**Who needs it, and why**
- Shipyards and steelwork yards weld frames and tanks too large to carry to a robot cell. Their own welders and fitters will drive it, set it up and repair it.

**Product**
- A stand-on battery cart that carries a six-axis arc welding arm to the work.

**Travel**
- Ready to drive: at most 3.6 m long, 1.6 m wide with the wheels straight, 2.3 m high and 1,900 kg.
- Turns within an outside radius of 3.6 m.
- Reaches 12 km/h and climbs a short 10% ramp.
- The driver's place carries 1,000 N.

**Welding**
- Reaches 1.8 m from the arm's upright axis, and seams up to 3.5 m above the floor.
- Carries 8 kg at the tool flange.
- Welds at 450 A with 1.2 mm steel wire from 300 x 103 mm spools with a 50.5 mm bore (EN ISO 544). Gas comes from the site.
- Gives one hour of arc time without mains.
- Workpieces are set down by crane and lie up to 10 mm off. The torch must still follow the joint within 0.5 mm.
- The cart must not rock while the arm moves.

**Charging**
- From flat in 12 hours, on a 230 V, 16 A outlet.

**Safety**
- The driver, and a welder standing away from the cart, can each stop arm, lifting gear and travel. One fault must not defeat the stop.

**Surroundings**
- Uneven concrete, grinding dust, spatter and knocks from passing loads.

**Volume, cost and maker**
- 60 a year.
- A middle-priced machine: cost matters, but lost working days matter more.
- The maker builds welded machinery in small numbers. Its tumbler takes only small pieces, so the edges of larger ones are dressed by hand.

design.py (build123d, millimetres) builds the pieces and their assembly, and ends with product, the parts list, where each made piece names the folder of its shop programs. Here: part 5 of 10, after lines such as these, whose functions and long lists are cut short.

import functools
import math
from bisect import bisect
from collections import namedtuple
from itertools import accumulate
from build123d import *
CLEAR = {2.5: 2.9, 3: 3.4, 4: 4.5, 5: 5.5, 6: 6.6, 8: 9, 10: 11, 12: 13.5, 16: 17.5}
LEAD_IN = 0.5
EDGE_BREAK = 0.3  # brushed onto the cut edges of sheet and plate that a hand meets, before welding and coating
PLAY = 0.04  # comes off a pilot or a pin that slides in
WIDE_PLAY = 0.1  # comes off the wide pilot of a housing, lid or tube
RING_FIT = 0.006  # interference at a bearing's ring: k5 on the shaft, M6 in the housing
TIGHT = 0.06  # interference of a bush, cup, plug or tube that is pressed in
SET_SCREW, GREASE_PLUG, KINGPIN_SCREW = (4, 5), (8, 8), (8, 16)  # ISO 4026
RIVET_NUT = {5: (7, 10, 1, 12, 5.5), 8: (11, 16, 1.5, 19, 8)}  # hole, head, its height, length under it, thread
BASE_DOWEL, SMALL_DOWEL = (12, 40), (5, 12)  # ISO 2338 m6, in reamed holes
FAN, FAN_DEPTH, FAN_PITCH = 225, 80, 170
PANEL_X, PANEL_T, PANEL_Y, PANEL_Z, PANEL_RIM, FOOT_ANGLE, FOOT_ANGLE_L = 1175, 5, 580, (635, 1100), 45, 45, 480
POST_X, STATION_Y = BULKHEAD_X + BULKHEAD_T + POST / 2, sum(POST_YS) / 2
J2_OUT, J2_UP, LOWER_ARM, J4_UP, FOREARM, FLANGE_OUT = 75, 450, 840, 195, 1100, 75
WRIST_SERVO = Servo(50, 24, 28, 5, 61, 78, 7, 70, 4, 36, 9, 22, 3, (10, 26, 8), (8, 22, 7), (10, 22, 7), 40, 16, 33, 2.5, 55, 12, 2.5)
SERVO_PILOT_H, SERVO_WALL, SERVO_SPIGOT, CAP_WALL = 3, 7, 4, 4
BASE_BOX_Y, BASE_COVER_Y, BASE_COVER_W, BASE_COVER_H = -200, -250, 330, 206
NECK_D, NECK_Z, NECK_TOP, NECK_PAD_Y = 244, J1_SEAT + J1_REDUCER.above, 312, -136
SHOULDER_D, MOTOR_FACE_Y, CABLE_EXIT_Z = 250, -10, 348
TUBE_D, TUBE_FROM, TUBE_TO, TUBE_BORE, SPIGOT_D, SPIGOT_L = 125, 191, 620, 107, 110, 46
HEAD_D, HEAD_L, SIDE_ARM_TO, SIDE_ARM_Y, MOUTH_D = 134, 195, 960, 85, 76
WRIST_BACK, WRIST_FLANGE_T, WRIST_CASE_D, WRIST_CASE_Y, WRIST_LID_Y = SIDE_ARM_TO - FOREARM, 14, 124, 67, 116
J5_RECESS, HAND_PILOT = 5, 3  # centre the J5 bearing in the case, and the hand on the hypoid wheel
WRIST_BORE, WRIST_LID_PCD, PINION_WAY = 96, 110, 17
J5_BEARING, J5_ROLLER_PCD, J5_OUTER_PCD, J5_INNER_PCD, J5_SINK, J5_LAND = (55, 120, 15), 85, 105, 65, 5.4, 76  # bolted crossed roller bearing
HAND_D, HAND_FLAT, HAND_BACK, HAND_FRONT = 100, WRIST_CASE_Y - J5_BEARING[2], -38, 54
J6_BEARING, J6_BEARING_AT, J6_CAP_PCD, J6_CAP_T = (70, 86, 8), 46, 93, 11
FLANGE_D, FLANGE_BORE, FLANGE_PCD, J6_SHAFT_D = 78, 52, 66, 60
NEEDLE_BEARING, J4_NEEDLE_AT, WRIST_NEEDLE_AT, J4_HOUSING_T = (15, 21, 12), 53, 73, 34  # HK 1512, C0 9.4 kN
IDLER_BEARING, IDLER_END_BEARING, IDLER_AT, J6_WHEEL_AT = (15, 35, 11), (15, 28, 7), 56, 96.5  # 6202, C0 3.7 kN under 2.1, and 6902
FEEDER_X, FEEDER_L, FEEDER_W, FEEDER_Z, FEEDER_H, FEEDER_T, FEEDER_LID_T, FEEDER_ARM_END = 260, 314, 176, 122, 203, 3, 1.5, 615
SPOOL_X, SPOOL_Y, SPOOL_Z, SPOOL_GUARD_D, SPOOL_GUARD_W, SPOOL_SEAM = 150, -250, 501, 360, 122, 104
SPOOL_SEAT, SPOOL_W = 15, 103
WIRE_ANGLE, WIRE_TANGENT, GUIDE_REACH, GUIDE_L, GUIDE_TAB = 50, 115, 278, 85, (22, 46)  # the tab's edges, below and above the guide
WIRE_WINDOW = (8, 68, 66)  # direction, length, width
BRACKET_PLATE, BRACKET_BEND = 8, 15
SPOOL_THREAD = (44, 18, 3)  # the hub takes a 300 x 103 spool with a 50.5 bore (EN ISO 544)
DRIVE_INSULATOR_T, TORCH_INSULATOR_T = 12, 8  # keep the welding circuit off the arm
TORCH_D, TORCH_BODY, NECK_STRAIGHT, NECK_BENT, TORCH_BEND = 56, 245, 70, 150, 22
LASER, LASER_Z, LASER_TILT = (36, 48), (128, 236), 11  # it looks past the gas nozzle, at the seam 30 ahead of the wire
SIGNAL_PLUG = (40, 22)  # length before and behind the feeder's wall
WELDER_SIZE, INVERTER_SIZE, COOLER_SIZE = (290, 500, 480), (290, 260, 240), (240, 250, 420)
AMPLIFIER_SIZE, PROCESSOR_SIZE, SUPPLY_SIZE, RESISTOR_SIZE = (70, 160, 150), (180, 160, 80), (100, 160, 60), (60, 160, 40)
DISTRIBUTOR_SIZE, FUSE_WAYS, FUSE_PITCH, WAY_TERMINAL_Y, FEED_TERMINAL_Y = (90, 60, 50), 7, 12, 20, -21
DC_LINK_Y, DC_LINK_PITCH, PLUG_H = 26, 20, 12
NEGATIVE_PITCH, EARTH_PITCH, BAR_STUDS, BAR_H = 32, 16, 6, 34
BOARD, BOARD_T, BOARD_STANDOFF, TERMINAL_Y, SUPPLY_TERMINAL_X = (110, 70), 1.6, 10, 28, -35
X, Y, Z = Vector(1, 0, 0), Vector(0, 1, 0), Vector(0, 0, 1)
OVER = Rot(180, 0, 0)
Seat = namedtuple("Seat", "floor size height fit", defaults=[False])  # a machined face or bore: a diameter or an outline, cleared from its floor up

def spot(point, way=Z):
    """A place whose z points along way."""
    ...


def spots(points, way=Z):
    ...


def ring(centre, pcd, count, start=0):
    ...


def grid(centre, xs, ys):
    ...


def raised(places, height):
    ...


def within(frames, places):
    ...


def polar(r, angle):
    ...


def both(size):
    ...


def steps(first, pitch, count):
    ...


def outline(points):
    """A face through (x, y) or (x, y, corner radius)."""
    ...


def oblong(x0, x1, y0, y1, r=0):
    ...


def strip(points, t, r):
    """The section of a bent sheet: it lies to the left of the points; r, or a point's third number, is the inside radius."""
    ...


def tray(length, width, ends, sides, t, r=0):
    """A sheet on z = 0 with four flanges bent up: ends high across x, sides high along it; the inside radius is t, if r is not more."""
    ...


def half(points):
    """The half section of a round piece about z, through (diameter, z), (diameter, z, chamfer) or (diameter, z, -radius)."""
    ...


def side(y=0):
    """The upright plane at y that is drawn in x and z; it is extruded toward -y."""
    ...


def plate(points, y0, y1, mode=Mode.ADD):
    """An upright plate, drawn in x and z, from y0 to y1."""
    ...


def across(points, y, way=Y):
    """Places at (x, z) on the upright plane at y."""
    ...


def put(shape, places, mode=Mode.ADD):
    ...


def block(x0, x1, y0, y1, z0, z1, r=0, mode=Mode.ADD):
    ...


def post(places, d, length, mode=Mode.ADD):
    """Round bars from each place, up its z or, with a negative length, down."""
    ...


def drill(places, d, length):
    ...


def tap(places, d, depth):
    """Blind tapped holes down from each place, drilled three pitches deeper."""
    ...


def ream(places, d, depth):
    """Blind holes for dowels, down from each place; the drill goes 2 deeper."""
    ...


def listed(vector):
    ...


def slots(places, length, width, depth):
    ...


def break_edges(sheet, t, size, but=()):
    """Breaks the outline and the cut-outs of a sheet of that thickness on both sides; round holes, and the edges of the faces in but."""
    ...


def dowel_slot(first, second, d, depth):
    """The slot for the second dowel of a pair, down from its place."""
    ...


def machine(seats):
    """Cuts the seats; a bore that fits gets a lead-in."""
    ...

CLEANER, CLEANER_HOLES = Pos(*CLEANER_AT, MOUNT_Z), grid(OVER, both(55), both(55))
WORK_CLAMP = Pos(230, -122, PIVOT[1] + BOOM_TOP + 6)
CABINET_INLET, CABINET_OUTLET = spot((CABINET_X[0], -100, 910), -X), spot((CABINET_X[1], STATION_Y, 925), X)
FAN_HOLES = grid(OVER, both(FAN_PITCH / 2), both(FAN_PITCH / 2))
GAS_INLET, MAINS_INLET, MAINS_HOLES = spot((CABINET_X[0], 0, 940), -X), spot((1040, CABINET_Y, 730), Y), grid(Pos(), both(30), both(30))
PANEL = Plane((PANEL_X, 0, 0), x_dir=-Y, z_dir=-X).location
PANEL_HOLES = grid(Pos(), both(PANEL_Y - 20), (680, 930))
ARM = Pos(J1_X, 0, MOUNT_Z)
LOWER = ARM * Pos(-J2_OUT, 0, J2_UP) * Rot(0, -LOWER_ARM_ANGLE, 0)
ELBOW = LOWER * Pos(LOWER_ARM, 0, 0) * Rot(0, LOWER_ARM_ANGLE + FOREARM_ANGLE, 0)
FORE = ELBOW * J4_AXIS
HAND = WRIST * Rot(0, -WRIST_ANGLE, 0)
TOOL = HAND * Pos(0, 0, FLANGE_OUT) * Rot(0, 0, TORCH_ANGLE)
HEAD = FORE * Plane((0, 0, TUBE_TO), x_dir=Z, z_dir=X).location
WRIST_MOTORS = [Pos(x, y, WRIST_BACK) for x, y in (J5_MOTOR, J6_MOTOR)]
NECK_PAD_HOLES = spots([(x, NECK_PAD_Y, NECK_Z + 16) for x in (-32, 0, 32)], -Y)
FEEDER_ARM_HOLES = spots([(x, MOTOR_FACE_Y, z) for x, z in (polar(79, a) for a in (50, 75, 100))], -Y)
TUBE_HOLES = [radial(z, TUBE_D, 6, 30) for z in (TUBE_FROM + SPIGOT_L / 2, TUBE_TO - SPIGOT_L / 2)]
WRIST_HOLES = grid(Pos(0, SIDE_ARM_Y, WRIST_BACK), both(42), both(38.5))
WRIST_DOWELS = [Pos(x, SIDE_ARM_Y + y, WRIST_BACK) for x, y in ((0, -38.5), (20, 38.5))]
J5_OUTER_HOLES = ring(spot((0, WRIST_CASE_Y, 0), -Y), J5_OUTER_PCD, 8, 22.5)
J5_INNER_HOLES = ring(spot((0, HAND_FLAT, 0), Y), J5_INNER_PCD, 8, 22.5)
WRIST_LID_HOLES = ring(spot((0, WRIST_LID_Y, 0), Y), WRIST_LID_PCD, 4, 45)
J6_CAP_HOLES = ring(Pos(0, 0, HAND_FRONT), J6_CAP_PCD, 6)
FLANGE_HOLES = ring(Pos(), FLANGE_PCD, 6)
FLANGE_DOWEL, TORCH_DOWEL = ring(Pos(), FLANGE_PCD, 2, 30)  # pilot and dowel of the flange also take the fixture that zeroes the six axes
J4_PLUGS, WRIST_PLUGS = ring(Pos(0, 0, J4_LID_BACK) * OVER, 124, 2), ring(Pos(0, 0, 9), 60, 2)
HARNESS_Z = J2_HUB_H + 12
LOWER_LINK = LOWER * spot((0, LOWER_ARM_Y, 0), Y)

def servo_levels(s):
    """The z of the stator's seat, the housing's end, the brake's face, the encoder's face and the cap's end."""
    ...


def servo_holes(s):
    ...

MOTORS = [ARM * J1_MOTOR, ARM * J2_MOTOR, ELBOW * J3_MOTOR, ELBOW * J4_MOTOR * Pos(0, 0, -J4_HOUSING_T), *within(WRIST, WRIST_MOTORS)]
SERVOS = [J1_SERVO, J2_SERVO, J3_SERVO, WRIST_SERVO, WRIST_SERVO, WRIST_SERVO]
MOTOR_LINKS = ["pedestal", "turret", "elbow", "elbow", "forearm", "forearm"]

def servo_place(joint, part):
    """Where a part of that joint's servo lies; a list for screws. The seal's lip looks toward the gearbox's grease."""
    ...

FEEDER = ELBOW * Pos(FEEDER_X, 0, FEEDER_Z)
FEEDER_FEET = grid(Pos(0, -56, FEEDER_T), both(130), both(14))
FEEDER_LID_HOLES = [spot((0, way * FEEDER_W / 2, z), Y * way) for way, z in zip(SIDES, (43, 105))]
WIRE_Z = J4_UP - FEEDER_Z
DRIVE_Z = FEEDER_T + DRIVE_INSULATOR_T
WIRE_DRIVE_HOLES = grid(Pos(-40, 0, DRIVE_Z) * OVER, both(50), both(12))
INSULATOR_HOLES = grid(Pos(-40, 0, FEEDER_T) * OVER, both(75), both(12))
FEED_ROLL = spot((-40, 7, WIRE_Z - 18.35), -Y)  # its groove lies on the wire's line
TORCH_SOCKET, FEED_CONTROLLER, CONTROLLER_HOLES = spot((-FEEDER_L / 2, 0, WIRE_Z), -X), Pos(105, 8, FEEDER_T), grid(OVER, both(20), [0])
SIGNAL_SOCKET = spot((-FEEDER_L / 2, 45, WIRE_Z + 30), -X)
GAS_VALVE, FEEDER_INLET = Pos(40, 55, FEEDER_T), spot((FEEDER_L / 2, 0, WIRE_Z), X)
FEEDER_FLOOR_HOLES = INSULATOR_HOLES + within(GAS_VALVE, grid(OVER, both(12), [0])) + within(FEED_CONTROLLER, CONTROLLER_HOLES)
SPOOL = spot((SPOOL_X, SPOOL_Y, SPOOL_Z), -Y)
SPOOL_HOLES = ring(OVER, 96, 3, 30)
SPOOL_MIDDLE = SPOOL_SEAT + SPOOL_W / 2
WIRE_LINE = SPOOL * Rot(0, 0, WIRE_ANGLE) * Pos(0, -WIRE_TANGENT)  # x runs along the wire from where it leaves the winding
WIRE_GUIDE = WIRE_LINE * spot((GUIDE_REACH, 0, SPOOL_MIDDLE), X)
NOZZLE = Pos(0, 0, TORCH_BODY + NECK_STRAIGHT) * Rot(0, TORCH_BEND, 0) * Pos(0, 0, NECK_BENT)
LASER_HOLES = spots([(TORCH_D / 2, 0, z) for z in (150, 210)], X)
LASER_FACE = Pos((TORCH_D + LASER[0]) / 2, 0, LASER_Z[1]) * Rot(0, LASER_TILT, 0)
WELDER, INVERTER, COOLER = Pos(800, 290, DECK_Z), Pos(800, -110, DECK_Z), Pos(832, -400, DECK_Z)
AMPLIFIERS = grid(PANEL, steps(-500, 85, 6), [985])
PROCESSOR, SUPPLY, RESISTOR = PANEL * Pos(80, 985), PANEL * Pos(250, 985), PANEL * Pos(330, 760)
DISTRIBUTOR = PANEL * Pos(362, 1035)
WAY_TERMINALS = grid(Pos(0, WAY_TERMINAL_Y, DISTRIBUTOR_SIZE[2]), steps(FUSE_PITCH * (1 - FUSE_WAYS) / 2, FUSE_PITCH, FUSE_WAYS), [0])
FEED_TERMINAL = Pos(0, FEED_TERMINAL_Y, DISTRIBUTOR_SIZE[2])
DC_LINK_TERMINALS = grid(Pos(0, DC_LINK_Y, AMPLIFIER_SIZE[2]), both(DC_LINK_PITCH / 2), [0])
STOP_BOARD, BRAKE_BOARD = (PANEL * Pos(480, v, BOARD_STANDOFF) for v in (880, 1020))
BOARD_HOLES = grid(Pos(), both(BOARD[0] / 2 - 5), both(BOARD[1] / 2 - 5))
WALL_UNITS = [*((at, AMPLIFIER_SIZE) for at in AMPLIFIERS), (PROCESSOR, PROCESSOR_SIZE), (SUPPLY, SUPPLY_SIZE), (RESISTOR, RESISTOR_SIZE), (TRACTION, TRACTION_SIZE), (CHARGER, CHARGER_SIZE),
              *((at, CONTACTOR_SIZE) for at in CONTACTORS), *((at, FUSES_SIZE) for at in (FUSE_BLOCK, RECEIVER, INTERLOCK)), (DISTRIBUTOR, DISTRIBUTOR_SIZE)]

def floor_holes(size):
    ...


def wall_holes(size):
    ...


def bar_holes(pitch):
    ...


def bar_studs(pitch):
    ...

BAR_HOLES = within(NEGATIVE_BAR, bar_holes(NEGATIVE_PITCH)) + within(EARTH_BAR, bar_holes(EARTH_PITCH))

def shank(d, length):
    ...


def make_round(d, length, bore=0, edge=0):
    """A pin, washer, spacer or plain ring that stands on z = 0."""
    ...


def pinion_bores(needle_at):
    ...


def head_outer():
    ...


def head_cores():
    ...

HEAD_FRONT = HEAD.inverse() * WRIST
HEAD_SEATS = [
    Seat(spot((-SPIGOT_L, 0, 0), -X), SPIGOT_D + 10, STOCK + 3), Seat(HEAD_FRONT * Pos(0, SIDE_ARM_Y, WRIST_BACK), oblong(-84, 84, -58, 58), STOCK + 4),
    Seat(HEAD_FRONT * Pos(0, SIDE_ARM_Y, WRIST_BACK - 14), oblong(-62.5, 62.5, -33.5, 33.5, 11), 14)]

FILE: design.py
def make_forearm_head():
    with BuildPart() as head:
        add(head_outer())
        add(head_cores(), mode=Mode.SUBTRACT)
        machine(HEAD_SEATS)
        put(make_round(HEAD_D + 20, SPIGOT_L + 1, SPIGOT_D - WIDE_PLAY), [spot((0, 0, 0), -X)], Mode.SUBTRACT)
        drill(within(HEAD.inverse() * FORE, TUBE_HOLES[1]), 6, -22)
        tap(within(HEAD_FRONT, WRIST_HOLES), 5, 13)
        ream(within(HEAD_FRONT, WRIST_DOWELS), SMALL_DOWEL[0], SMALL_DOWEL[1] / 2)
    return head.part


# ---- Wrist


WRIST_NECK = WRIST_BACK + WRIST_FLANGE_T
WRIST_FLANGE = oblong(-70, 70, SIDE_ARM_Y - 45, SIDE_ARM_Y + 45, 20)
J5_SEAT = Seat(spot((0, WRIST_CASE_Y, 0), -Y), J5_BEARING[1], J5_RECESS, True)
WRIST_CASE_SEATS = [Seat(spot((0, WRIST_CASE_Y - 1, 0), Y), WRIST_BORE, WRIST_LID_Y - WRIST_CASE_Y + 1, True),
                    dowel_slot(*(at * OVER for at in WRIST_DOWELS), SMALL_DOWEL[0], SMALL_DOWEL[1] / 2 + 2),
                    *(Seat(at * Pos(0, 0, depth) * OVER, d, depth - start, k == 0) for at in WRIST_MOTORS for bores in [pinion_bores(WRIST_NEEDLE_AT)]
                      for k, ((d, depth), start) in enumerate(zip(bores, [0, *(z for _, z in bores)])))]


def make_wrist_case():
    r, neck = WRIST_CASE_D / 2, WRIST_NECK
    with BuildPart() as case:
        plate([(r, neck, 6), (r, r, r), (-r, r, r), (-r, neck, 6), (-r - 6, neck), (-r - 6, WRIST_BACK), (r + 6, WRIST_BACK), (r + 6, neck)], WRIST_CASE_Y - J5_RECESS, WRIST_LID_Y)
        extrude(Plane.XY.offset(WRIST_BACK) * outline(WRIST_FLANGE), WRIST_FLANGE_T)
        machine([*WRIST_CASE_SEATS, J5_SEAT])
        drill(WRIST_DOWELS[:1], SMALL_DOWEL[0], WRIST_FLANGE_T)
        drill(WRIST_MOTORS, PINION_WAY, -WRIST_BACK - 10)
        tap(within(WRIST_MOTORS, servo_holes(WRIST_SERVO)), 4, 10.5)
        drill(WRIST_HOLES, CLEAR[5], WRIST_FLANGE_T)
        tap(J5_OUTER_HOLES, 5, 8)
        tap(WRIST_LID_HOLES, 4, 9)
    return case.part


def make_wrist_lid():
    """About z, with its seat on z = 0."""
    with BuildPart() as lid:
        revolve(half([(0, 6), (23, 6), (23, 4), (IDLER_END_BEARING[1] - RING_FIT, 4), (IDLER_END_BEARING[1] - RING_FIT, -4, LEAD_IN), (WRIST_BORE - WIDE_PLAY, -4, LEAD_IN), (WRIST_BORE - WIDE_PLAY, 0), (WRIST_CASE_D, 0), (WRIST_CASE_D, 4, 1), (96, 4), (84, 9), (0, 9)]), Axis.Z)
        drill(ring(Pos(), WRIST_LID_PCD, 4, 45), CLEAR[4], 4)
        drill(WRIST_PLUGS, GREASE_PLUG[0], -13)
    return lid.part


HAND_OUTLINE = [(-HAND_D / 2, -HAND_D / 2, HAND_D / 2), (HAND_D / 2, -HAND_D / 2, HAND_D / 2), (HAND_D / 2, HAND_FLAT, 10), (-HAND_D / 2, HAND_FLAT, 10)]
HAND_SEATS = [Seat(Pos(0, 0, J6_BEARING_AT), J6_BEARING[1] - RING_FIT, J6_BEARING[2], True), Seat(Pos(0, 0, HAND_BACK + 11), 82, J6_BEARING_AT - HAND_BACK - 11), Seat(Pos(0, 0, HAND_BACK + 8) * OVER, 72, 8, True),
              Seat(Pos(0, 0, HAND_BACK + 12) * OVER, J6_SHAFT_D + 4, 4), Seat(spot((0, 28, 0), Y), 44, HAND_FLAT - 28), Seat(spot((0, HAND_FLAT - HAND_PILOT, 0), Y), J5_BEARING[0], HAND_PILOT, True)]


def make_hand_housing():
    with BuildPart() as housing:
        extrude(Plane.XY.offset(HAND_BACK) * outline(HAND_OUTLINE), HAND_FRONT - HAND_BACK)
        machine(HAND_SEATS)
        put(make_round(2 * HAND_D, 1, J5_LAND), [spot((0, HAND_FLAT, 0), -Y)], Mode.SUBTRACT)  # only the land bears on the inner ring
        tap(J5_INNER_HOLES, 4, 8)
        tap(J6_CAP_HOLES, 3, 8)
    return housing.part


def make_j6_cap():
    with BuildPart() as cap:
        revolve(half([(80, 0), (HAND_D, 0), (HAND_D, J6_CAP_T, 1), (84, J6_CAP_T, LEAD_IN), (84, J6_CAP_T - 8), (80, J6_CAP_T - 8)]), Axis.Z)
        drill(ring(Pos(), J6_CAP_PCD, 6), CLEAR[3], J6_CAP_T)
    return cap.part


J6_SHAFT_SEATS = [(J6_SHAFT_D, HAND_BACK - 2, 14), (J6_BEARING[0] + RING_FIT, J6_BEARING_AT, J6_BEARING_AT + J6_BEARING[2])]  # ground, for seal and bearing


def make_j6_shaft():
    shoulder = J6_BEARING_AT + J6_BEARING[2]
    with BuildPart() as shaft:
        revolve(half([(FLANGE_BORE, HAND_BACK - 2, 1), (J6_SHAFT_D, HAND_BACK - 2, 1), (J6_SHAFT_D, 14), (J6_SHAFT_D + 2 + TIGHT, 15), (J6_SHAFT_D + 2 + TIGHT, J6_BEARING_AT), (J6_BEARING[0] + RING_FIT, J6_BEARING_AT, LEAD_IN), (J6_BEARING[0] + RING_FIT, shoulder),
                      (74, shoulder), (74, FLANGE_OUT - 8), (FLANGE_D, FLANGE_OUT - 8), (FLANGE_D, FLANGE_OUT, LEAD_IN), (FLANGE_BORE, FLANGE_OUT, LEAD_IN)]), Axis.Z)
        tap(raised(FLANGE_HOLES, FLANGE_OUT), 4, 9)
        ream(raised([FLANGE_DOWEL], FLANGE_OUT), SMALL_DOWEL[0], SMALL_DOWEL[1] / 2)
    return shaft.part


# ---- Welding gear on the arm


def make_feeder_arm(edge=EDGE_BREAK):
    t, low, high = BRACKET_PLATE, 60, FEEDER_Z - BRACKET_PLATE - BRACKET_BEND
    with BuildPart() as shelf:
        extrude(Plane.YZ.offset(96) * strip([(MOTOR_FACE_Y, low), (MOTOR_FACE_Y, FEEDER_Z), (-FEEDER_W / 2 - 4, FEEDER_Z)], t, BRACKET_BEND), FEEDER_X + FEEDER_L / 2 - 96)
        break_edges(shelf, t, edge)
    with BuildPart() as arm:
        plate([(-28, 66, 8), (50, 46, 12), (90, low), (FEEDER_ARM_END, low, 8), (FEEDER_ARM_END, high, 8), (50, high), (-28, 92, 8)], MOTOR_FACE_Y - t, MOTOR_FACE_Y)
        slots(across([(FEEDER_ARM_END - 30, (low + high) / 2)], MOTOR_FACE_Y), 30, 10, t)  # for the strap of the welding bundle
        break_edges(arm, t, edge)
        add(shelf.part)
        drill(FEEDER_ARM_HOLES, CLEAR[8], t)
        drill(within(ELBOW.inverse() * FEEDER, FEEDER_FEET), 6, -FEEDER_T - t)
    return arm.part


def make_feeder_case(edge=EDGE_BREAK):
    with BuildPart() as case:
        tray(FEEDER_L, FEEDER_W, FEEDER_H - 2, 118, FEEDER_T)
        drill(FEEDER_FEET, CLEAR[6], -FEEDER_T)
        drill(FEEDER_FLOOR_HOLES, CLEAR[5], FEEDER_T)
        drill(FEEDER_LID_HOLES, RIVET_NUT[5][0], -FEEDER_T)
        drill([FEEDER_INLET], 60, -FEEDER_T)
        drill([TORCH_SOCKET], 50, -FEEDER_T)
        drill([SIGNAL_SOCKET], 22.3, -FEEDER_T)
        break_edges(case, FEEDER_T, edge)
    return case.part


def make_feeder_lid(edge=EDGE_BREAK):
    w = FEEDER_W / 2 + RIVET_NUT[5][2] + FEEDER_LID_T
    with BuildPart() as lid:
        extrude(Plane.YZ * strip([(w, 92), (w, FEEDER_H + 1), (-w, FEEDER_H + 1), (-w, 4)], FEEDER_LID_T, FEEDER_LID_T), FEEDER_L / 2, both=True)
        drill(raised(FEEDER_LID_HOLES, RIVET_NUT[5][2]), CLEAR[5], FEEDER_LID_T)
        break_edges(lid, FEEDER_LID_T, edge)
    return lid.part


def make_thumb_screw():
    with BuildPart() as screw:
        revolve(half([(0, 12), (26, 12, -3), (26, 4), (12, 3), (12, 0), *shank(5, 16)]), Axis.Z)
    return screw.part


def make_drive_insulator():
    """The wire drive's screws lie sunk in it, clear of the case, which has screws of its own."""
    with BuildPart() as insulator:
        block(-125, 45, -30, 30, FEEDER_T, DRIVE_Z)
        drill(WIRE_DRIVE_HOLES, CLEAR[5], DRIVE_INSULATOR_T)
        drill(raised(WIRE_DRIVE_HOLES, 5), 11, DRIVE_INSULATOR_T)
        drill(INSULATOR_HOLES, 5, -DRIVE_INSULATOR_T)
    return insulator.part


def make_feed_controller():
    with BuildPart() as controller:
        block(-32, 32, -28, 28, 0, 26, 3)
        drill(CONTROLLER_HOLES, 5, -10)
    return controller.part


def make_wire_drive():
    """Inlet guide, nip, outlet guide and torch socket lie on one line; the rolls stand 0.45 apart, as they do on a 1.2 wire in the groove."""
    with BuildPart() as drive:
        block(-105, 25, -28, 28, DRIVE_Z, DRIVE_Z + 12, 4)
        block(-105, 25, 7, 22, DRIVE_Z + 12, 135, 3)  # feed plate
        put(make_round(62, 60, 0, 5), [spot((-40, 22, 95), Y)])  # gear motor
        post([spot((-40, 7, WIRE_Z + 19.1), -Y)], 37, 14)  # pressure roll
        post([spot((x, 0, WIRE_Z), X) for x in (-105, -18)], 16, 43)  # guides
        post([spot((-100, 0, WIRE_Z), -X)], 42, 85)  # torch socket
        post([Pos(5, 14, 135)], 14, 30)  # pressure screw
        post([spot((25, 14, 112), X)], 10, 14)  # stud for the welding cable
        drill([spot((25, 0, WIRE_Z), -X)], 2, 43)
        drill([spot((-62, 0, WIRE_Z), -X)], 2, 123)
        drill([FEED_ROLL], 10.1, -20)
        drill(WIRE_DRIVE_HOLES, 5, -10)
    return drive.part


def make_signal_socket():
    """With its plug screwed on; the wall's face lies on z = 0."""
    plug, back = SIGNAL_PLUG
    with BuildPart() as connector:
        revolve(half([(0, plug), (10, plug), (19, plug - 10), (19, 18), (25, 18, 1), (25, 3), (29, 3, 1), (29, 0), (22, 0), (22, -16), (18, -16), (18, -back), (0, -back)]), Axis.Z)
    return connector.part


def make_feed_roll():
    with BuildPart() as roll:
        revolve(half([(0, -19), (10, -19), (10, 0.2), (37, 0.2), (37, 6), (35, 7), (37, 8), (37, 14), (0, 14)]), Axis.Z)
    return roll.part


def make_gas_valve():
    with BuildPart() as valve:
        block(-18, 18, -12, 12, 0, 24, 2)
        post([spot((-32, 0, 16), X)], 8, 64)
        put(make_round(28, 34, 0, 2), [Pos(0, 0, 24)])
        drill(grid(OVER, both(12), [0]), 5, -8)
    return valve.part

def make_spool_bracket():
    pad, low, step, t = NECK_PAD_Y, NECK_Z + 4, NECK_Z + 52, BRACKET_PLATE
    (below, above), bend = GUIDE_TAB, GUIDE_REACH - t - BRACKET_BEND
    by_wire = lambda along, aside, r=0: ((at := (WIRE_LINE * Pos(along, aside)).position).X, at.Z, r)
    with BuildPart() as bracket:
        extrude(Plane.YZ.offset(-45) * strip([(pad, low), (pad, step), (SPOOL_Y + t, step), (SPOOL_Y + t, step + 30)], t, BRACKET_BEND), 90)
        plate([(-45, low), (-45, 268, 4), (-11, 268), (-11, 248, 3), (11, 248, 3), (11, 268), (45, 268, 4), (45, low)], pad - t, pad)  # the finger meets the stop bolt of J1
        plate([(-45, step + 18), (45, step + 18), (SPOOL_X + 60, SPOOL_Z - 50, 60), by_wire(bend - 45, -below, 40), by_wire(bend, -below), by_wire(bend, above), by_wire(bend - 45, above, 20),
               (SPOOL_X + 60, SPOOL_Z + 62, 40), (SPOOL_X - 62, SPOOL_Z + 62, 50), (SPOOL_X - 70, SPOOL_Z - 50, 40), (-45, step + 46, 20)], SPOOL_Y, SPOOL_Y + t)
        tab = strip([(bend - 10, -t), (GUIDE_REACH, -t), (GUIDE_REACH, SPOOL_MIDDLE + below)], t, BRACKET_BEND)
        extrude(WIRE_LINE * (side(above) * tab), below + above, dir=-Plane(WIRE_LINE).y_dir)
        drill(NECK_PAD_HOLES, CLEAR[8], t)
        drill(within(SPOOL, SPOOL_HOLES), CLEAR[6], t)
        drill([WIRE_GUIDE], 22.3, -t)
    return bracket.part


def make_spool_guard():
    d, (turn, length, width) = SPOOL_GUARD_D, WIRE_WINDOW
    with BuildPart() as guard:
        revolve(half([(52, 0), (d, 0, -14), (d, SPOOL_SEAM), (d - 4, SPOOL_SEAM), (d - 4, 2, -12), (52, 2)]), Axis.Z)
        drill(SPOOL_HOLES, CLEAR[6], -2)
        put(Solid.extrude(outline(oblong(*both(length / 2), *both(width / 2), 8)), (0, 0, -12)), [Rot(0, 0, turn) * spot((d / 2, 0, SPOOL_MIDDLE - 1), X)], Mode.SUBTRACT)  # the wire's way out
    return guard.part


def make_spool_lid():
    d, w, seam = SPOOL_GUARD_D, SPOOL_GUARD_W, SPOOL_SEAM
    with BuildPart() as lid:
        revolve(half([(SPOOL_THREAD[0] + 1, w), (d, w, -12), (d, seam + 4), (d + 5, seam + 2), (d + 5, seam - 5), (d + 1, seam - 5), (d + 1, seam + 0.5), (d - 4, seam + 2.5),
                      (d - 4, w - 2, -10), (SPOOL_THREAD[0] + 1, w - 2)]), Axis.Z)
    return lid.part


def make_spool_hub():
    w, (thread, length, _) = SPOOL_GUARD_W, SPOOL_THREAD
    with BuildPart() as hub:
        revolve(half([(0, 2), (116, 2), (116, SPOOL_SEAT, 2), (50, SPOOL_SEAT), (50, w - 2), (thread, w - 2), (thread, w + length, 1.5), (0, w + length)]), Axis.Z)
        drill(raised(SPOOL_HOLES, -2), 6, -12)
    return hub.part


def make_spool_nut():
    thread, length, _ = SPOOL_THREAD
    with BuildPart() as nut:
        revolve(half([(thread, 0), (118, 0), (118, 7, 2), (62, 9), (58, length, 2), (thread, length)]), Axis.Z)
    return nut.part


def make_conduit_holder():
    """It seats on the bracket's tab at z = 0. A funnel takes the wire from any place on the spool, and the conduit plugs into the other end."""
    with BuildPart() as holder:
        revolve(half([(18, -16, -1.5), (22, -16), (22, 0), (29, 0), (29, 5, 1), (24, 5), (24, GUIDE_L - 12), (16, GUIDE_L), (8, GUIDE_L), (8, GUIDE_L - 25), (3, GUIDE_L - 25), (3, 10, -30)]), Axis.Z)
    return holder.part


def make_torch_insulator():
    """Its spigot sits in the flange's bore and its recess takes the torch's; each of the two dowels stops 2 short of the other side."""
    t = TORCH_INSULATOR_T
    with BuildPart() as insulator:
        revolve(half([(FLANGE_BORE - 8, -4), (FLANGE_BORE - PLAY, -4, LEAD_IN), (FLANGE_BORE - PLAY, 0), (FLANGE_D, 0), (FLANGE_D, t), (FLANGE_BORE, t, LEAD_IN), (FLANGE_BORE, t - 4), (FLANGE_BORE - 8, t - 4)]), Axis.Z)
        drill(FLANGE_HOLES, CLEAR[4], t)
        drill([FLANGE_DOWEL, TORCH_DOWEL], SMALL_DOWEL[0], t)
    return insulator.part


def make_insulating_sleeve():
    with BuildPart() as sleeve:
        revolve(half([(4.2, 1.5), (8, 1.5), (8, 0), (6, 0), (6, -7.8), (4.2, -7.8)]), Axis.Z)
    return sleeve.part


def make_torch():
    t = TORCH_INSULATOR_T
    with BuildPart() as body:
        revolve(half([(FLANGE_BORE - 8, t - 3.5), (FLANGE_BORE - PLAY, t - 3.5, LEAD_IN), (FLANGE_BORE - PLAY, t), (FLANGE_D, t), (FLANGE_D, t + 8, 1), (TORCH_D, t + 8), (TORCH_D, 118), (TORCH_D - 8, 120), (TORCH_D - 8, 130),
                      (TORCH_D, 132), (TORCH_D, TORCH_BODY - 22), (38, TORCH_BODY - 14), (38, TORCH_BODY, 2), (0, TORCH_BODY), (0, 40), (FLANGE_BORE - 8, 40)]), Axis.Z)
        block(18, TORCH_D / 2, -12, 12, 138, 220)
        drill(raised(FLANGE_HOLES, t), 6.1, 8)
        drill(raised([TORCH_DOWEL], t), SMALL_DOWEL[0], 8)
        drill(LASER_HOLES, 5, -10)
    return body.part


def make_torch_neck():
    with BuildPart() as neck:
        with BuildLine() as path:
            FilletPolyline((0, 0, TORCH_BODY), (0, 0, TORCH_BODY + NECK_STRAIGHT), (NOZZLE * Pos(0, 0, -70)).position, radius=150)
        with BuildSketch(Plane.XY.offset(TORCH_BODY)):
            Circle(9)
        sweep(path=path.line)
        put(Solid.revolve(half([(0, -72), (24, -72), (24, -20), (19, 0), (16, 0), (18, -30), (8, -30), (6, -1), (0, -1)]), 360, Axis.Z), [NOZZLE])  # gas nozzle and contact tip
    return neck.part


def make_seam_finder():
    x = TORCH_D / 2
    with BuildPart() as laser:
        block(x, x + LASER[0], *both(LASER[1] / 2), LASER_Z[0], LASER_Z[1] + 5, 5)
        split(bisect_by=Plane(LASER_FACE), keep=Keep.BOTTOM)
        drill(grid(LASER_FACE, [0], both(11)), 14, -2)  # windows
        drill(LASER_HOLES, CLEAR[5], LASER[0])
        drill(raised(LASER_HOLES, 30), 9.5, 6)
    return laser.part


# ---- Units in the cabinet


def make_floor_unit(size, studs=()):
    """A cased unit on four tapped feet. Its fan draws by the louvres in its front and blows up through those in its lid, beside the sockets."""
    length, width, high = size
    with BuildPart() as unit:
        block(*both(length / 2), *both(width / 2), 8, high, 10)
        post(floor_holes(size), 30, -8)
        slots(spots([(-length / 2, 0, z) for z in steps(40, 24, min(int(high / 30), 11))], -X), width - 50, 10, 3)
        slots([Pos(x, 0, high) * Rot(0, 0, 90) for x in steps(25 - length / 2, 20, int(length / 20) - 4)], width - 50, 10, 3)
        post(grid(Pos(length / 2 - 35, 0, high), [0], steps(-75, 50, 4)), 28, 10)
        for at in studs:
            post([at], 24, 14)
        drill(floor_holes(size), 8, -14)
    return unit.part


def make_wall_unit(size):
    """A finned unit with its back on z = 0, an ear above and below, and a row of plugs on its face."""
    width, high, deep = size
    with BuildPart() as unit:
        block(*both(width / 2), *both(high / 2 + 16), 0, 3, 3)
        block(*both(width / 2), *both(high / 2), 3, deep)
        for x in steps(8 - width / 2, 10, int(width / 10) - 1):
            block(x, x + 4, *both(high / 2), 5, deep / 3, mode=Mode.SUBTRACT)
        for y in steps(-high / 3, high / 3, 3):
            block(-16, 16, y - 10, y + 10, deep, deep + PLUG_H, 2)
        drill(wall_holes(size), CLEAR[5], 3)
    return unit.part


def make_amplifier():
    """Its DC link comes out on two plugs, so that it can be looped from one amplifier to the next."""
    with BuildPart() as amplifier:
        add(make_wall_unit(AMPLIFIER_SIZE))
        put(Solid.extrude(outline(oblong(-8, 8, -9, 9, 2)), (0, 0, PLUG_H)), DC_LINK_TERMINALS)
    return amplifier.part


def make_distributor():
    """One two-pole terminal takes the feed; each way has a blade fuse and a two-pole terminal."""
    width, high, deep = DISTRIBUTOR_SIZE
    with BuildPart() as unit:
        block(*both(width / 2), *both(high / 2 + 16), 0, 3, 3)
        block(*both(width / 2), *both(high / 2), 3, deep)
        put(Solid.extrude(outline(oblong(-5, 5, -7, 7, 1)), (0, 0, PLUG_H)), WAY_TERMINALS)
        put(Solid.extrude(outline(oblong(-2.5, 2.5, -29, -10, 1)), (0, 0, 7)), WAY_TERMINALS)  # fuses
        put(Solid.extrude(outline(oblong(-16, 16, -7, 7, 2)), (0, 0, PLUG_H)), [FEED_TERMINAL])
        drill(wall_holes(DISTRIBUTOR_SIZE), CLEAR[5], 3)
    return unit.part


def make_bus_bar(pitch):
    length = pitch * BAR_STUDS / 2
    with BuildPart() as bar:
        block(*both(length + 15), -12, 12, 0, 3, 3)
        block(*both(length), -12, 12, 3, BAR_H - 16, 2)
        post(bar_studs(pitch), round(pitch / 3), -16)
        drill(bar_holes(pitch), CLEAR[5], 3)
    return bar.part


def make_mounting_panel():
    """A tray, whose four rims keep it stiff; the units stand on z = 0."""
    with BuildPart() as sheet:
        tray(2 * PANEL_Y, PANEL_Z[1] - PANEL_Z[0], PANEL_RIM, PANEL_RIM, PANEL_T, 1.5 * PANEL_T)
    with BuildPart() as panel:
        put(sheet.part, [Pos(0, sum(PANEL_Z) / 2, -PANEL_T)])
        drill(PANEL_HOLES, CLEAR[5], -PANEL_T)
        drill([PANEL.inverse() * at * hole for at, size in WALL_UNITS for hole in wall_holes(size)] + within(PANEL.inverse(), BAR_HOLES), 5, -PANEL_T)
        drill(raised(within([PANEL.inverse() * at for at in (STOP_BOARD, BRAKE_BOARD)], BOARD_HOLES), -BOARD_STANDOFF), 3, -PANEL_T)
        drill([Pos(-STATION_Y, CABINET_OUTLET.position.Z)], 90, -PANEL_T)
    return panel.part


def make_standoff():
    with BuildPart() as standoff:
        with BuildSketch():
            RegularPolygon(2.75, 6, major_radius=False)
        extrude(amount=-BOARD_STANDOFF)
        post([Pos(0, 0, -BOARD_STANDOFF)], 3, -6)
        drill([Pos()], 3, -6)
    return standoff.part


def make_board():
    with BuildPart() as board:
        block(*both(BOARD[0] / 2), *both(BOARD[1] / 2), 0, BOARD_T)
        drill(BOARD_HOLES, 3.2, BOARD_T)
    return board.part


def make_stop_board():
    return make_board()


def make_brake_board():
    return make_board()


def make_fan():
    with BuildPart() as fan:
        block(*both(FAN / 2), *both(FAN / 2), 0, FAN_DEPTH, 12)
        drill([Pos()], FAN - 10, FAN_DEPTH)
        post([Pos(0, 0, 4)], 96, FAN_DEPTH - 8)
        put(Solid.make_box(66, 56, 3), [Rot(0, 0, turn) * Pos(42, 0, FAN_DEPTH / 2) * Rot(35, 0, 0) * Pos(0, -28, -1.5) for turn in steps(0, 72, 5)])
        drill(FAN_HOLES, 5, -12)
    return fan.part


# ---- Cables and hoses

WORLD, SHEATH, RED_SHEATH, EARTH_SHEATH, HOSE, BLUE_HOSE = Pos(), "black rubber", "#e0474f plastic", "#86b532 plastic", "#232427 rubber", "#23303f rubber"
TRUNK_TOP = (780, -100)
HEAVY, BAR = 20, 8  # 120 mm2, 390 A; copper bar 40 x 8, 750 A


def run(body, frame, *corners):
    """Corners of a cable's way that one body holds, given in a frame."""
    return [(body, (frame * Pos(corner)).position) for corner in corners]


def fixed(*corners):
    return run("frame", WORLD, *corners)


def headings(route):
    return [(b - a).normalized() for (_, a), (_, b) in zip(route, route[1:])]


def beside(route, offset):
    """The same way, for a cable that starts so far beside it."""
    ways, offset, out = headings(route), Vector(offset), []
    for (body, here), before, after in zip(route, ways[:1] + ways, ways + ways[-1:]):
        offset -= before * (offset.dot(before + after) / before.dot(before + after))
        out.append((body, here + offset))
    return out


def cable(d, finish, route):
    """Neighbouring corners share the straight between them."""
    ways, lengths = headings(route), [(b - a).length for (_, a), (_, b) in zip(route, route[1:])]
    sharp = [0, *(math.tan(math.radians(a.get_angle(b)) / 2) for a, b in zip(ways, ways[1:])), 0]
    radii = [length / max(a + b, 1e-6) for length, a, b in zip(lengths, sharp, sharp[1:])]
    through = []
    for k, (body, here) in enumerate(route):
        back = sharp[k] * min(*radii[max(k - 1, 0):k + 1], 1000)
        before, after = ways[max(k - 1, 0)], ways[min(k, len(ways) - 1)]
        middle = [(here + (after - before) * (back / 2 / (1 + math.sqrt((1 + before.dot(after)) / 2))), (before + after).normalized())] if sharp[k] > 0.6 else []
        for point, way in ((here - before * back, before), *middle, (here + after * back, after)):
            if not through or (point - Vector(through[-1][1])).length > 4:
                through.append([body, listed(point), listed(way)])
    through[-1][1] = listed(route[-1][1])
    return {"d": d, "finish": finish, "through": through}


def plug(at, size, row, *corners):
    """From a plug of a wall unit; the corners go on from its face."""
    return run("frame", at * Pos(0, row * size[1] / 3, size[2] + PLUG_H), (0, 0, 0), *corners)


def lid(at, size, k, rise):
    """Straight up from a socket of a floor unit."""
    return run("frame", at * Pos(size[0] / 2 - 35, 50 * k - 75, size[2] + 10), (0, 0, 0), (0, 0, rise))


def fused(way, *corners):
    """From one of the distributor's ways, 1 to 7; the corners go on from its terminal."""
    return run("frame", DISTRIBUTOR * WAY_TERMINALS[way - 1] * Pos(0, 0, PLUG_H), (0, 0, 0), *corners)


def motor_plug(joint, body, reach):
    """Straight into a servo's plug."""
    d = SERVOS[joint - 1].socket
    at = servo_place(joint, "socket") * spot((0, 0, -0.75 * d), Y if joint < 5 else -Z) * Pos(0, 0, d + 10)
    return run(body, at, (0, 0, reach), (0, 0, 0))


def servo_lead(joint, body):
    """From the socket past encoder and brake, and through the shield to the windings. Their wires lie in one glass-silk sleeve, and are drawn as one"""
    s = SERVOS[joint - 1]
    stator, *_, end = servo_levels(s)
    r, z = (s.brake + s.lead_way) / 2, end + CAP_WALL + s.lead_way / 2
    d = s.lead_way - 1
    bend = 3 * d + 1.5
    return cable(d, RED_SHEATH, run(body, MOTORS[joint - 1] * Rot(0, 0, 45), (0, 0, z), (r - bend, 0, z), (r, 0, z), (r, 0, z + bend), (r, 0, stator - s.stack - s.windings)))


def trunk_way():
    """From the cabinet to the turret. It is tied only in the guides and at the base, and the loop between lies 830 long where the raised boom asks 700."""
    inlet = CABINET_INLET.position.Z
    way = fixed((*TRUNK_TOP, 1040), (*TRUNK_TOP, inlet), (530, -100, inlet), (480, 0, 722)) + run("boom", WORLD, (330, 0, 722), (200, 0, 722), (-45, 0, 722), (-120, 0, 722), (-140, 270, 730))
    way += run("pedestal", WORLD, (-330, 270, 790)) + run("pedestal", ARM, (345, 0, 80), (200, 0, 80), (0, 0, 80), (0, 0, 160), (0, 0, 225))
    return way + run("turret", ARM, (0, 0, 293), (0, 0, 356), (120, 0, 356))


def arm_cables():
    """The welding cable lies in the middle of the trunk, with ten leads and hoses round it."""
    top, trunk = TRUNK_TOP, trunk_way()
    loop = run("turret", ARM, (250, 0, 505), (470, 0, 505)) + run("elbow", WORLD, (230, 0, 1160), (500, 12, 1300), (590, 16, 1600), (540, 16, 1790)) + run("elbow", FEEDER * FEEDER_INLET, (0, 0, 80), (0, 0, -10))
    # The leads of J3 to J6 pass under the shoulder and come onto the lower arm along the axis of J2, so that it only twists them
    harness = run("turret", ARM, (190, 60, 340), (150, 150, 308), (40, 300, 308), (-J2_OUT, 400, 370), (-J2_OUT, 400, J2_UP))
    harness += run("lower arm", LOWER_LINK, (0, 0, 215), *((x, 0, HARNESS_Z) for x in (0, 40, 95, 135)), (250, 130, 112)) + run("lower arm", WORLD, (-267, 215, 1225), (-100, 190, 1380), (15, 200, 1440))
    harness += run("lower arm", LOWER * Pos(LOWER_ARM, 0), (-70, 290, -70), (0, 290, 0), (0, 200, 0), (0, 150, 0)) + run("elbow", ELBOW, (0, 100, 0), (0, -20, 0))
    place = lambda k: (*polar(15.5, 90 + 36 * k), 0)
    down = lambda k, z: fixed(Vector(*top, z) + Vector(place(k)))
    whole = lambda k: beside(trunk + loop, place(k))[1:]
    fed = lambda *corners: run("elbow", FEEDER, *corners)

    def servo(joint, k):
        y, z = -AMPLIFIERS[joint - 1].position.Y, 1140 - 9 * joint
        start = fixed((1019, -y, 1048), (1019, -y, z), (1019, top[1] + place(k)[1], z)) + down(k, z)
        return start + beside(trunk, place(k))[1:]

    def wrist(joint, k, x, z):
        """From the amplifier through J3."""
        return servo(joint, k) + beside(harness[::-1], (x, 0, z))[::-1]

    def forearm(way):
        return run("elbow", ELBOW, (-20, -8, J4_UP + 16 * way)) + run("forearm", FORE, (16 * way, -8, 130), (16 * way, -8, 560), (31 * way, 40, 700))

    up = lambda x, y: run("elbow", ELBOW, (x, y, -2), (x, y, 70))
    torch = run("elbow", FORE, (0, 0, 20)) + run("forearm", FORE, (0, 0, 130), (0, 0, 750), (0, 0, 850), (140, 0, 980), (149, 0, 1141)) + run("hand", HAND, (0, 0, -68), (0, 0, 30))
    torch += run("flange", TOOL, (0, 0, -20), (0, 0, 40))
    signal = lambda *zs: run("elbow", FEEDER * SIGNAL_SOCKET, *((0, 0, z) for z in zs))
    cells = lambda x, *corners: run("pedestal", ARM, (x, BASE_BOX_Y - 19, 65), (x, BASE_BOX_Y - 19, 28), (x, BASE_BOX_Y + 2, 28), (x, BASE_BOX_Y + 30, 28), *corners)
    return [
        *(servo_lead(joint, body) for joint, body in enumerate(MOTOR_LINKS, 1)),
        cable(HEAVY, SHEATH, lid(WELDER, WELDER_SIZE, 2, 120) + fixed((top[0], top[1] - 32, 1230)) + beside(trunk, (0, -32, 0))[1:6]
              + run("boom", WORLD, (-40, -32, 699), (-330, -32, 699), (-330, -160, 699), (-100, -160, 699), (60, -136, 699)) + run("boom", WORK_CLAMP, (-65, -14, 14))),  # work return; its spare length is left out
        cable(HEAVY, SHEATH, lid(WELDER, WELDER_SIZE, 0, 70) + fixed((*top, 1180)) + (trunk + loop)[1:] + fed((39, 14, 112))),
        cable(8, BLUE_HOSE, run("frame", GAS_INLET, (0, 0, -40), (0, 0, -80)) + fixed((708, 0, 1110)) + down(8, 1110) + whole(8) + fed((122, 30, 70), (112, 55, 19), (72, 55, 19))),  # gas
        cable(8, BLUE_HOSE, lid(COOLER, COOLER_SIZE, 3, 60) + down(4, 1110) + whole(4) + fed((60, -35, 50), (-70, -55, 50), (-125, -55, 60), (-125, -21, WIRE_Z))),  # water out
        cable(8, BLUE_HOSE, lid(COOLER, COOLER_SIZE, 2, 80) + down(3, 1130) + whole(3) + fed((60, -25, 100), (-70, -55, 100), (-140, -55, 90), (-140, -21, WIRE_Z))),  # and back
        cable(8, SHEATH, fused(2, (0, 0, 150)) + down(6, 1055) + whole(6) + fed((108, 18, 72)) + run("elbow", FEEDER * FEED_CONTROLLER, (0, 10, 26))),  # 24 V and bus for feeder, torch and seam finder
        cable(5, SHEATH, plug(PROCESSOR, PROCESSOR_SIZE, 1, (0, 0, 55)) + fused(2, (0, 0, 85))[::-1]),  # its bus pair joins it in the plug
        cable(6, SHEATH, run("elbow", FEEDER * FEED_CONTROLLER, (-8, 20, 26), (-8, 20, 145)) + fed((-60, 45, 148), (-100, 45, 103)) + signal(-SIGNAL_PLUG[1])),  # on to the signal socket
        cable(6, SHEATH, run("elbow", FEEDER * FEED_CONTROLLER, (-22, 20, 26), (-22, 20, 60)) + fed((50, 45, 100), (-9, 45, 100))),  # wire drive's motor and encoder
        cable(3, SHEATH, run("elbow", FEEDER * FEED_CONTROLLER, (-12, 24, 26), (-12, 24, 44)) + run("elbow", FEEDER * GAS_VALVE, (14, 0, 44))),
        cable(6, BLUE_HOSE, fed((8, 55, 19), (-125, 55, 19), (-125, 55, WIRE_Z), (-125, 21, WIRE_Z))),
        cable(10, SHEATH, servo(1, 5)[:-6] + run("pedestal", ARM, (110, -15, 75), (100, -102, 20)) + motor_plug(1, "pedestal", 0)[1:]),
        cable(10, SHEATH, servo(2, 7) + run("turret", ARM, (150, -100, 400), (90, -185, J2_UP)) + motor_plug(2, "turret", 0)[1:]),
        cable(7, SHEATH, wrist(3, 9, 4, -4) + run("elbow", ELBOW, (0, -80, -14)) + motor_plug(3, "elbow", 45)),
        cable(7, SHEATH, wrist(4, 0, -4, -4) + up(6, -85) + run("elbow", ELBOW, (20, -205 - J4_HOUSING_T, 138)) + motor_plug(4, "elbow", 48)),
        cable(7, SHEATH, wrist(5, 1, 4, 4) + up(10, -77) + run("elbow", ELBOW, (40, -50, 215), (25, -8, J4_UP + 16)) + forearm(1) + motor_plug(5, "forearm", 60)),
        cable(7, SHEATH, wrist(6, 2, -4, 4) + up(2, -77) + run("elbow", ELBOW, (30, -40, 130), (25, -8, J4_UP - 16)) + forearm(-1) + motor_plug(6, "forearm", 60)),
        cable(20, SHEATH, fed((-185, 0, WIRE_Z)) + torch),  # torch cable: current, wire, gas and water
        # Eight cores lie along it: 24 V and bus for the seam finder, and the shock sensor's two contacts
        cable(6, SHEATH, signal(SIGNAL_PLUG[0], SIGNAL_PLUG[0] + 20) + run("elbow", FORE, (0, 14, -20)) + beside(torch, (0, 14, 0))),
        cable(8, RED_SHEATH, run("turret", ARM * WIRE_GUIDE, *((0, 0, GUIDE_L + z) for z in (-25, 0, 70))) + run("turret", WORLD, (-40, -345, 1440))
              + run("elbow", WORLD, (260, -500, 1095), (480, -500, 1005), (640, -240, 1150), (695, -50, 1560), (520, -10, 1805)) + run("elbow", FEEDER * FEEDER_INLET, (-20, 0, 70), (-20, 0, -10))
              + fed((70, 0, WIRE_Z), (25, 0, WIRE_Z))),  # wire conduit
        cable(5, SHEATH, run("flange", TOOL, (TORCH_D / 2 + 22, 0, 128), (TORCH_D / 2 + 22, 0, 85), (TORCH_D / 2, 0, 85))),  # from the torch's body on to the seam finder
        cable(3, SHEATH, cells(-3, (-3, -119, 28))),  # the cells back up J1's encoder
        cable(5, SHEATH, cells(2, (66, -140, 28), (80, -80, 36), (110, -15, 75))),  # and, by a pair in each of their leads, those of J2 to J6
        cable(6, SHEATH, plug(PROCESSOR, PROCESSOR_SIZE, 0, (0, 0, 100)) + fixed((983, -73, 910), (790, -73, 910)) + beside(trunk, (0, 27, 0))[2:11]
              + run("pedestal", CLEANER, (115, -298, 75), (115, 0, 50), (34, 0, 50))),
    ]
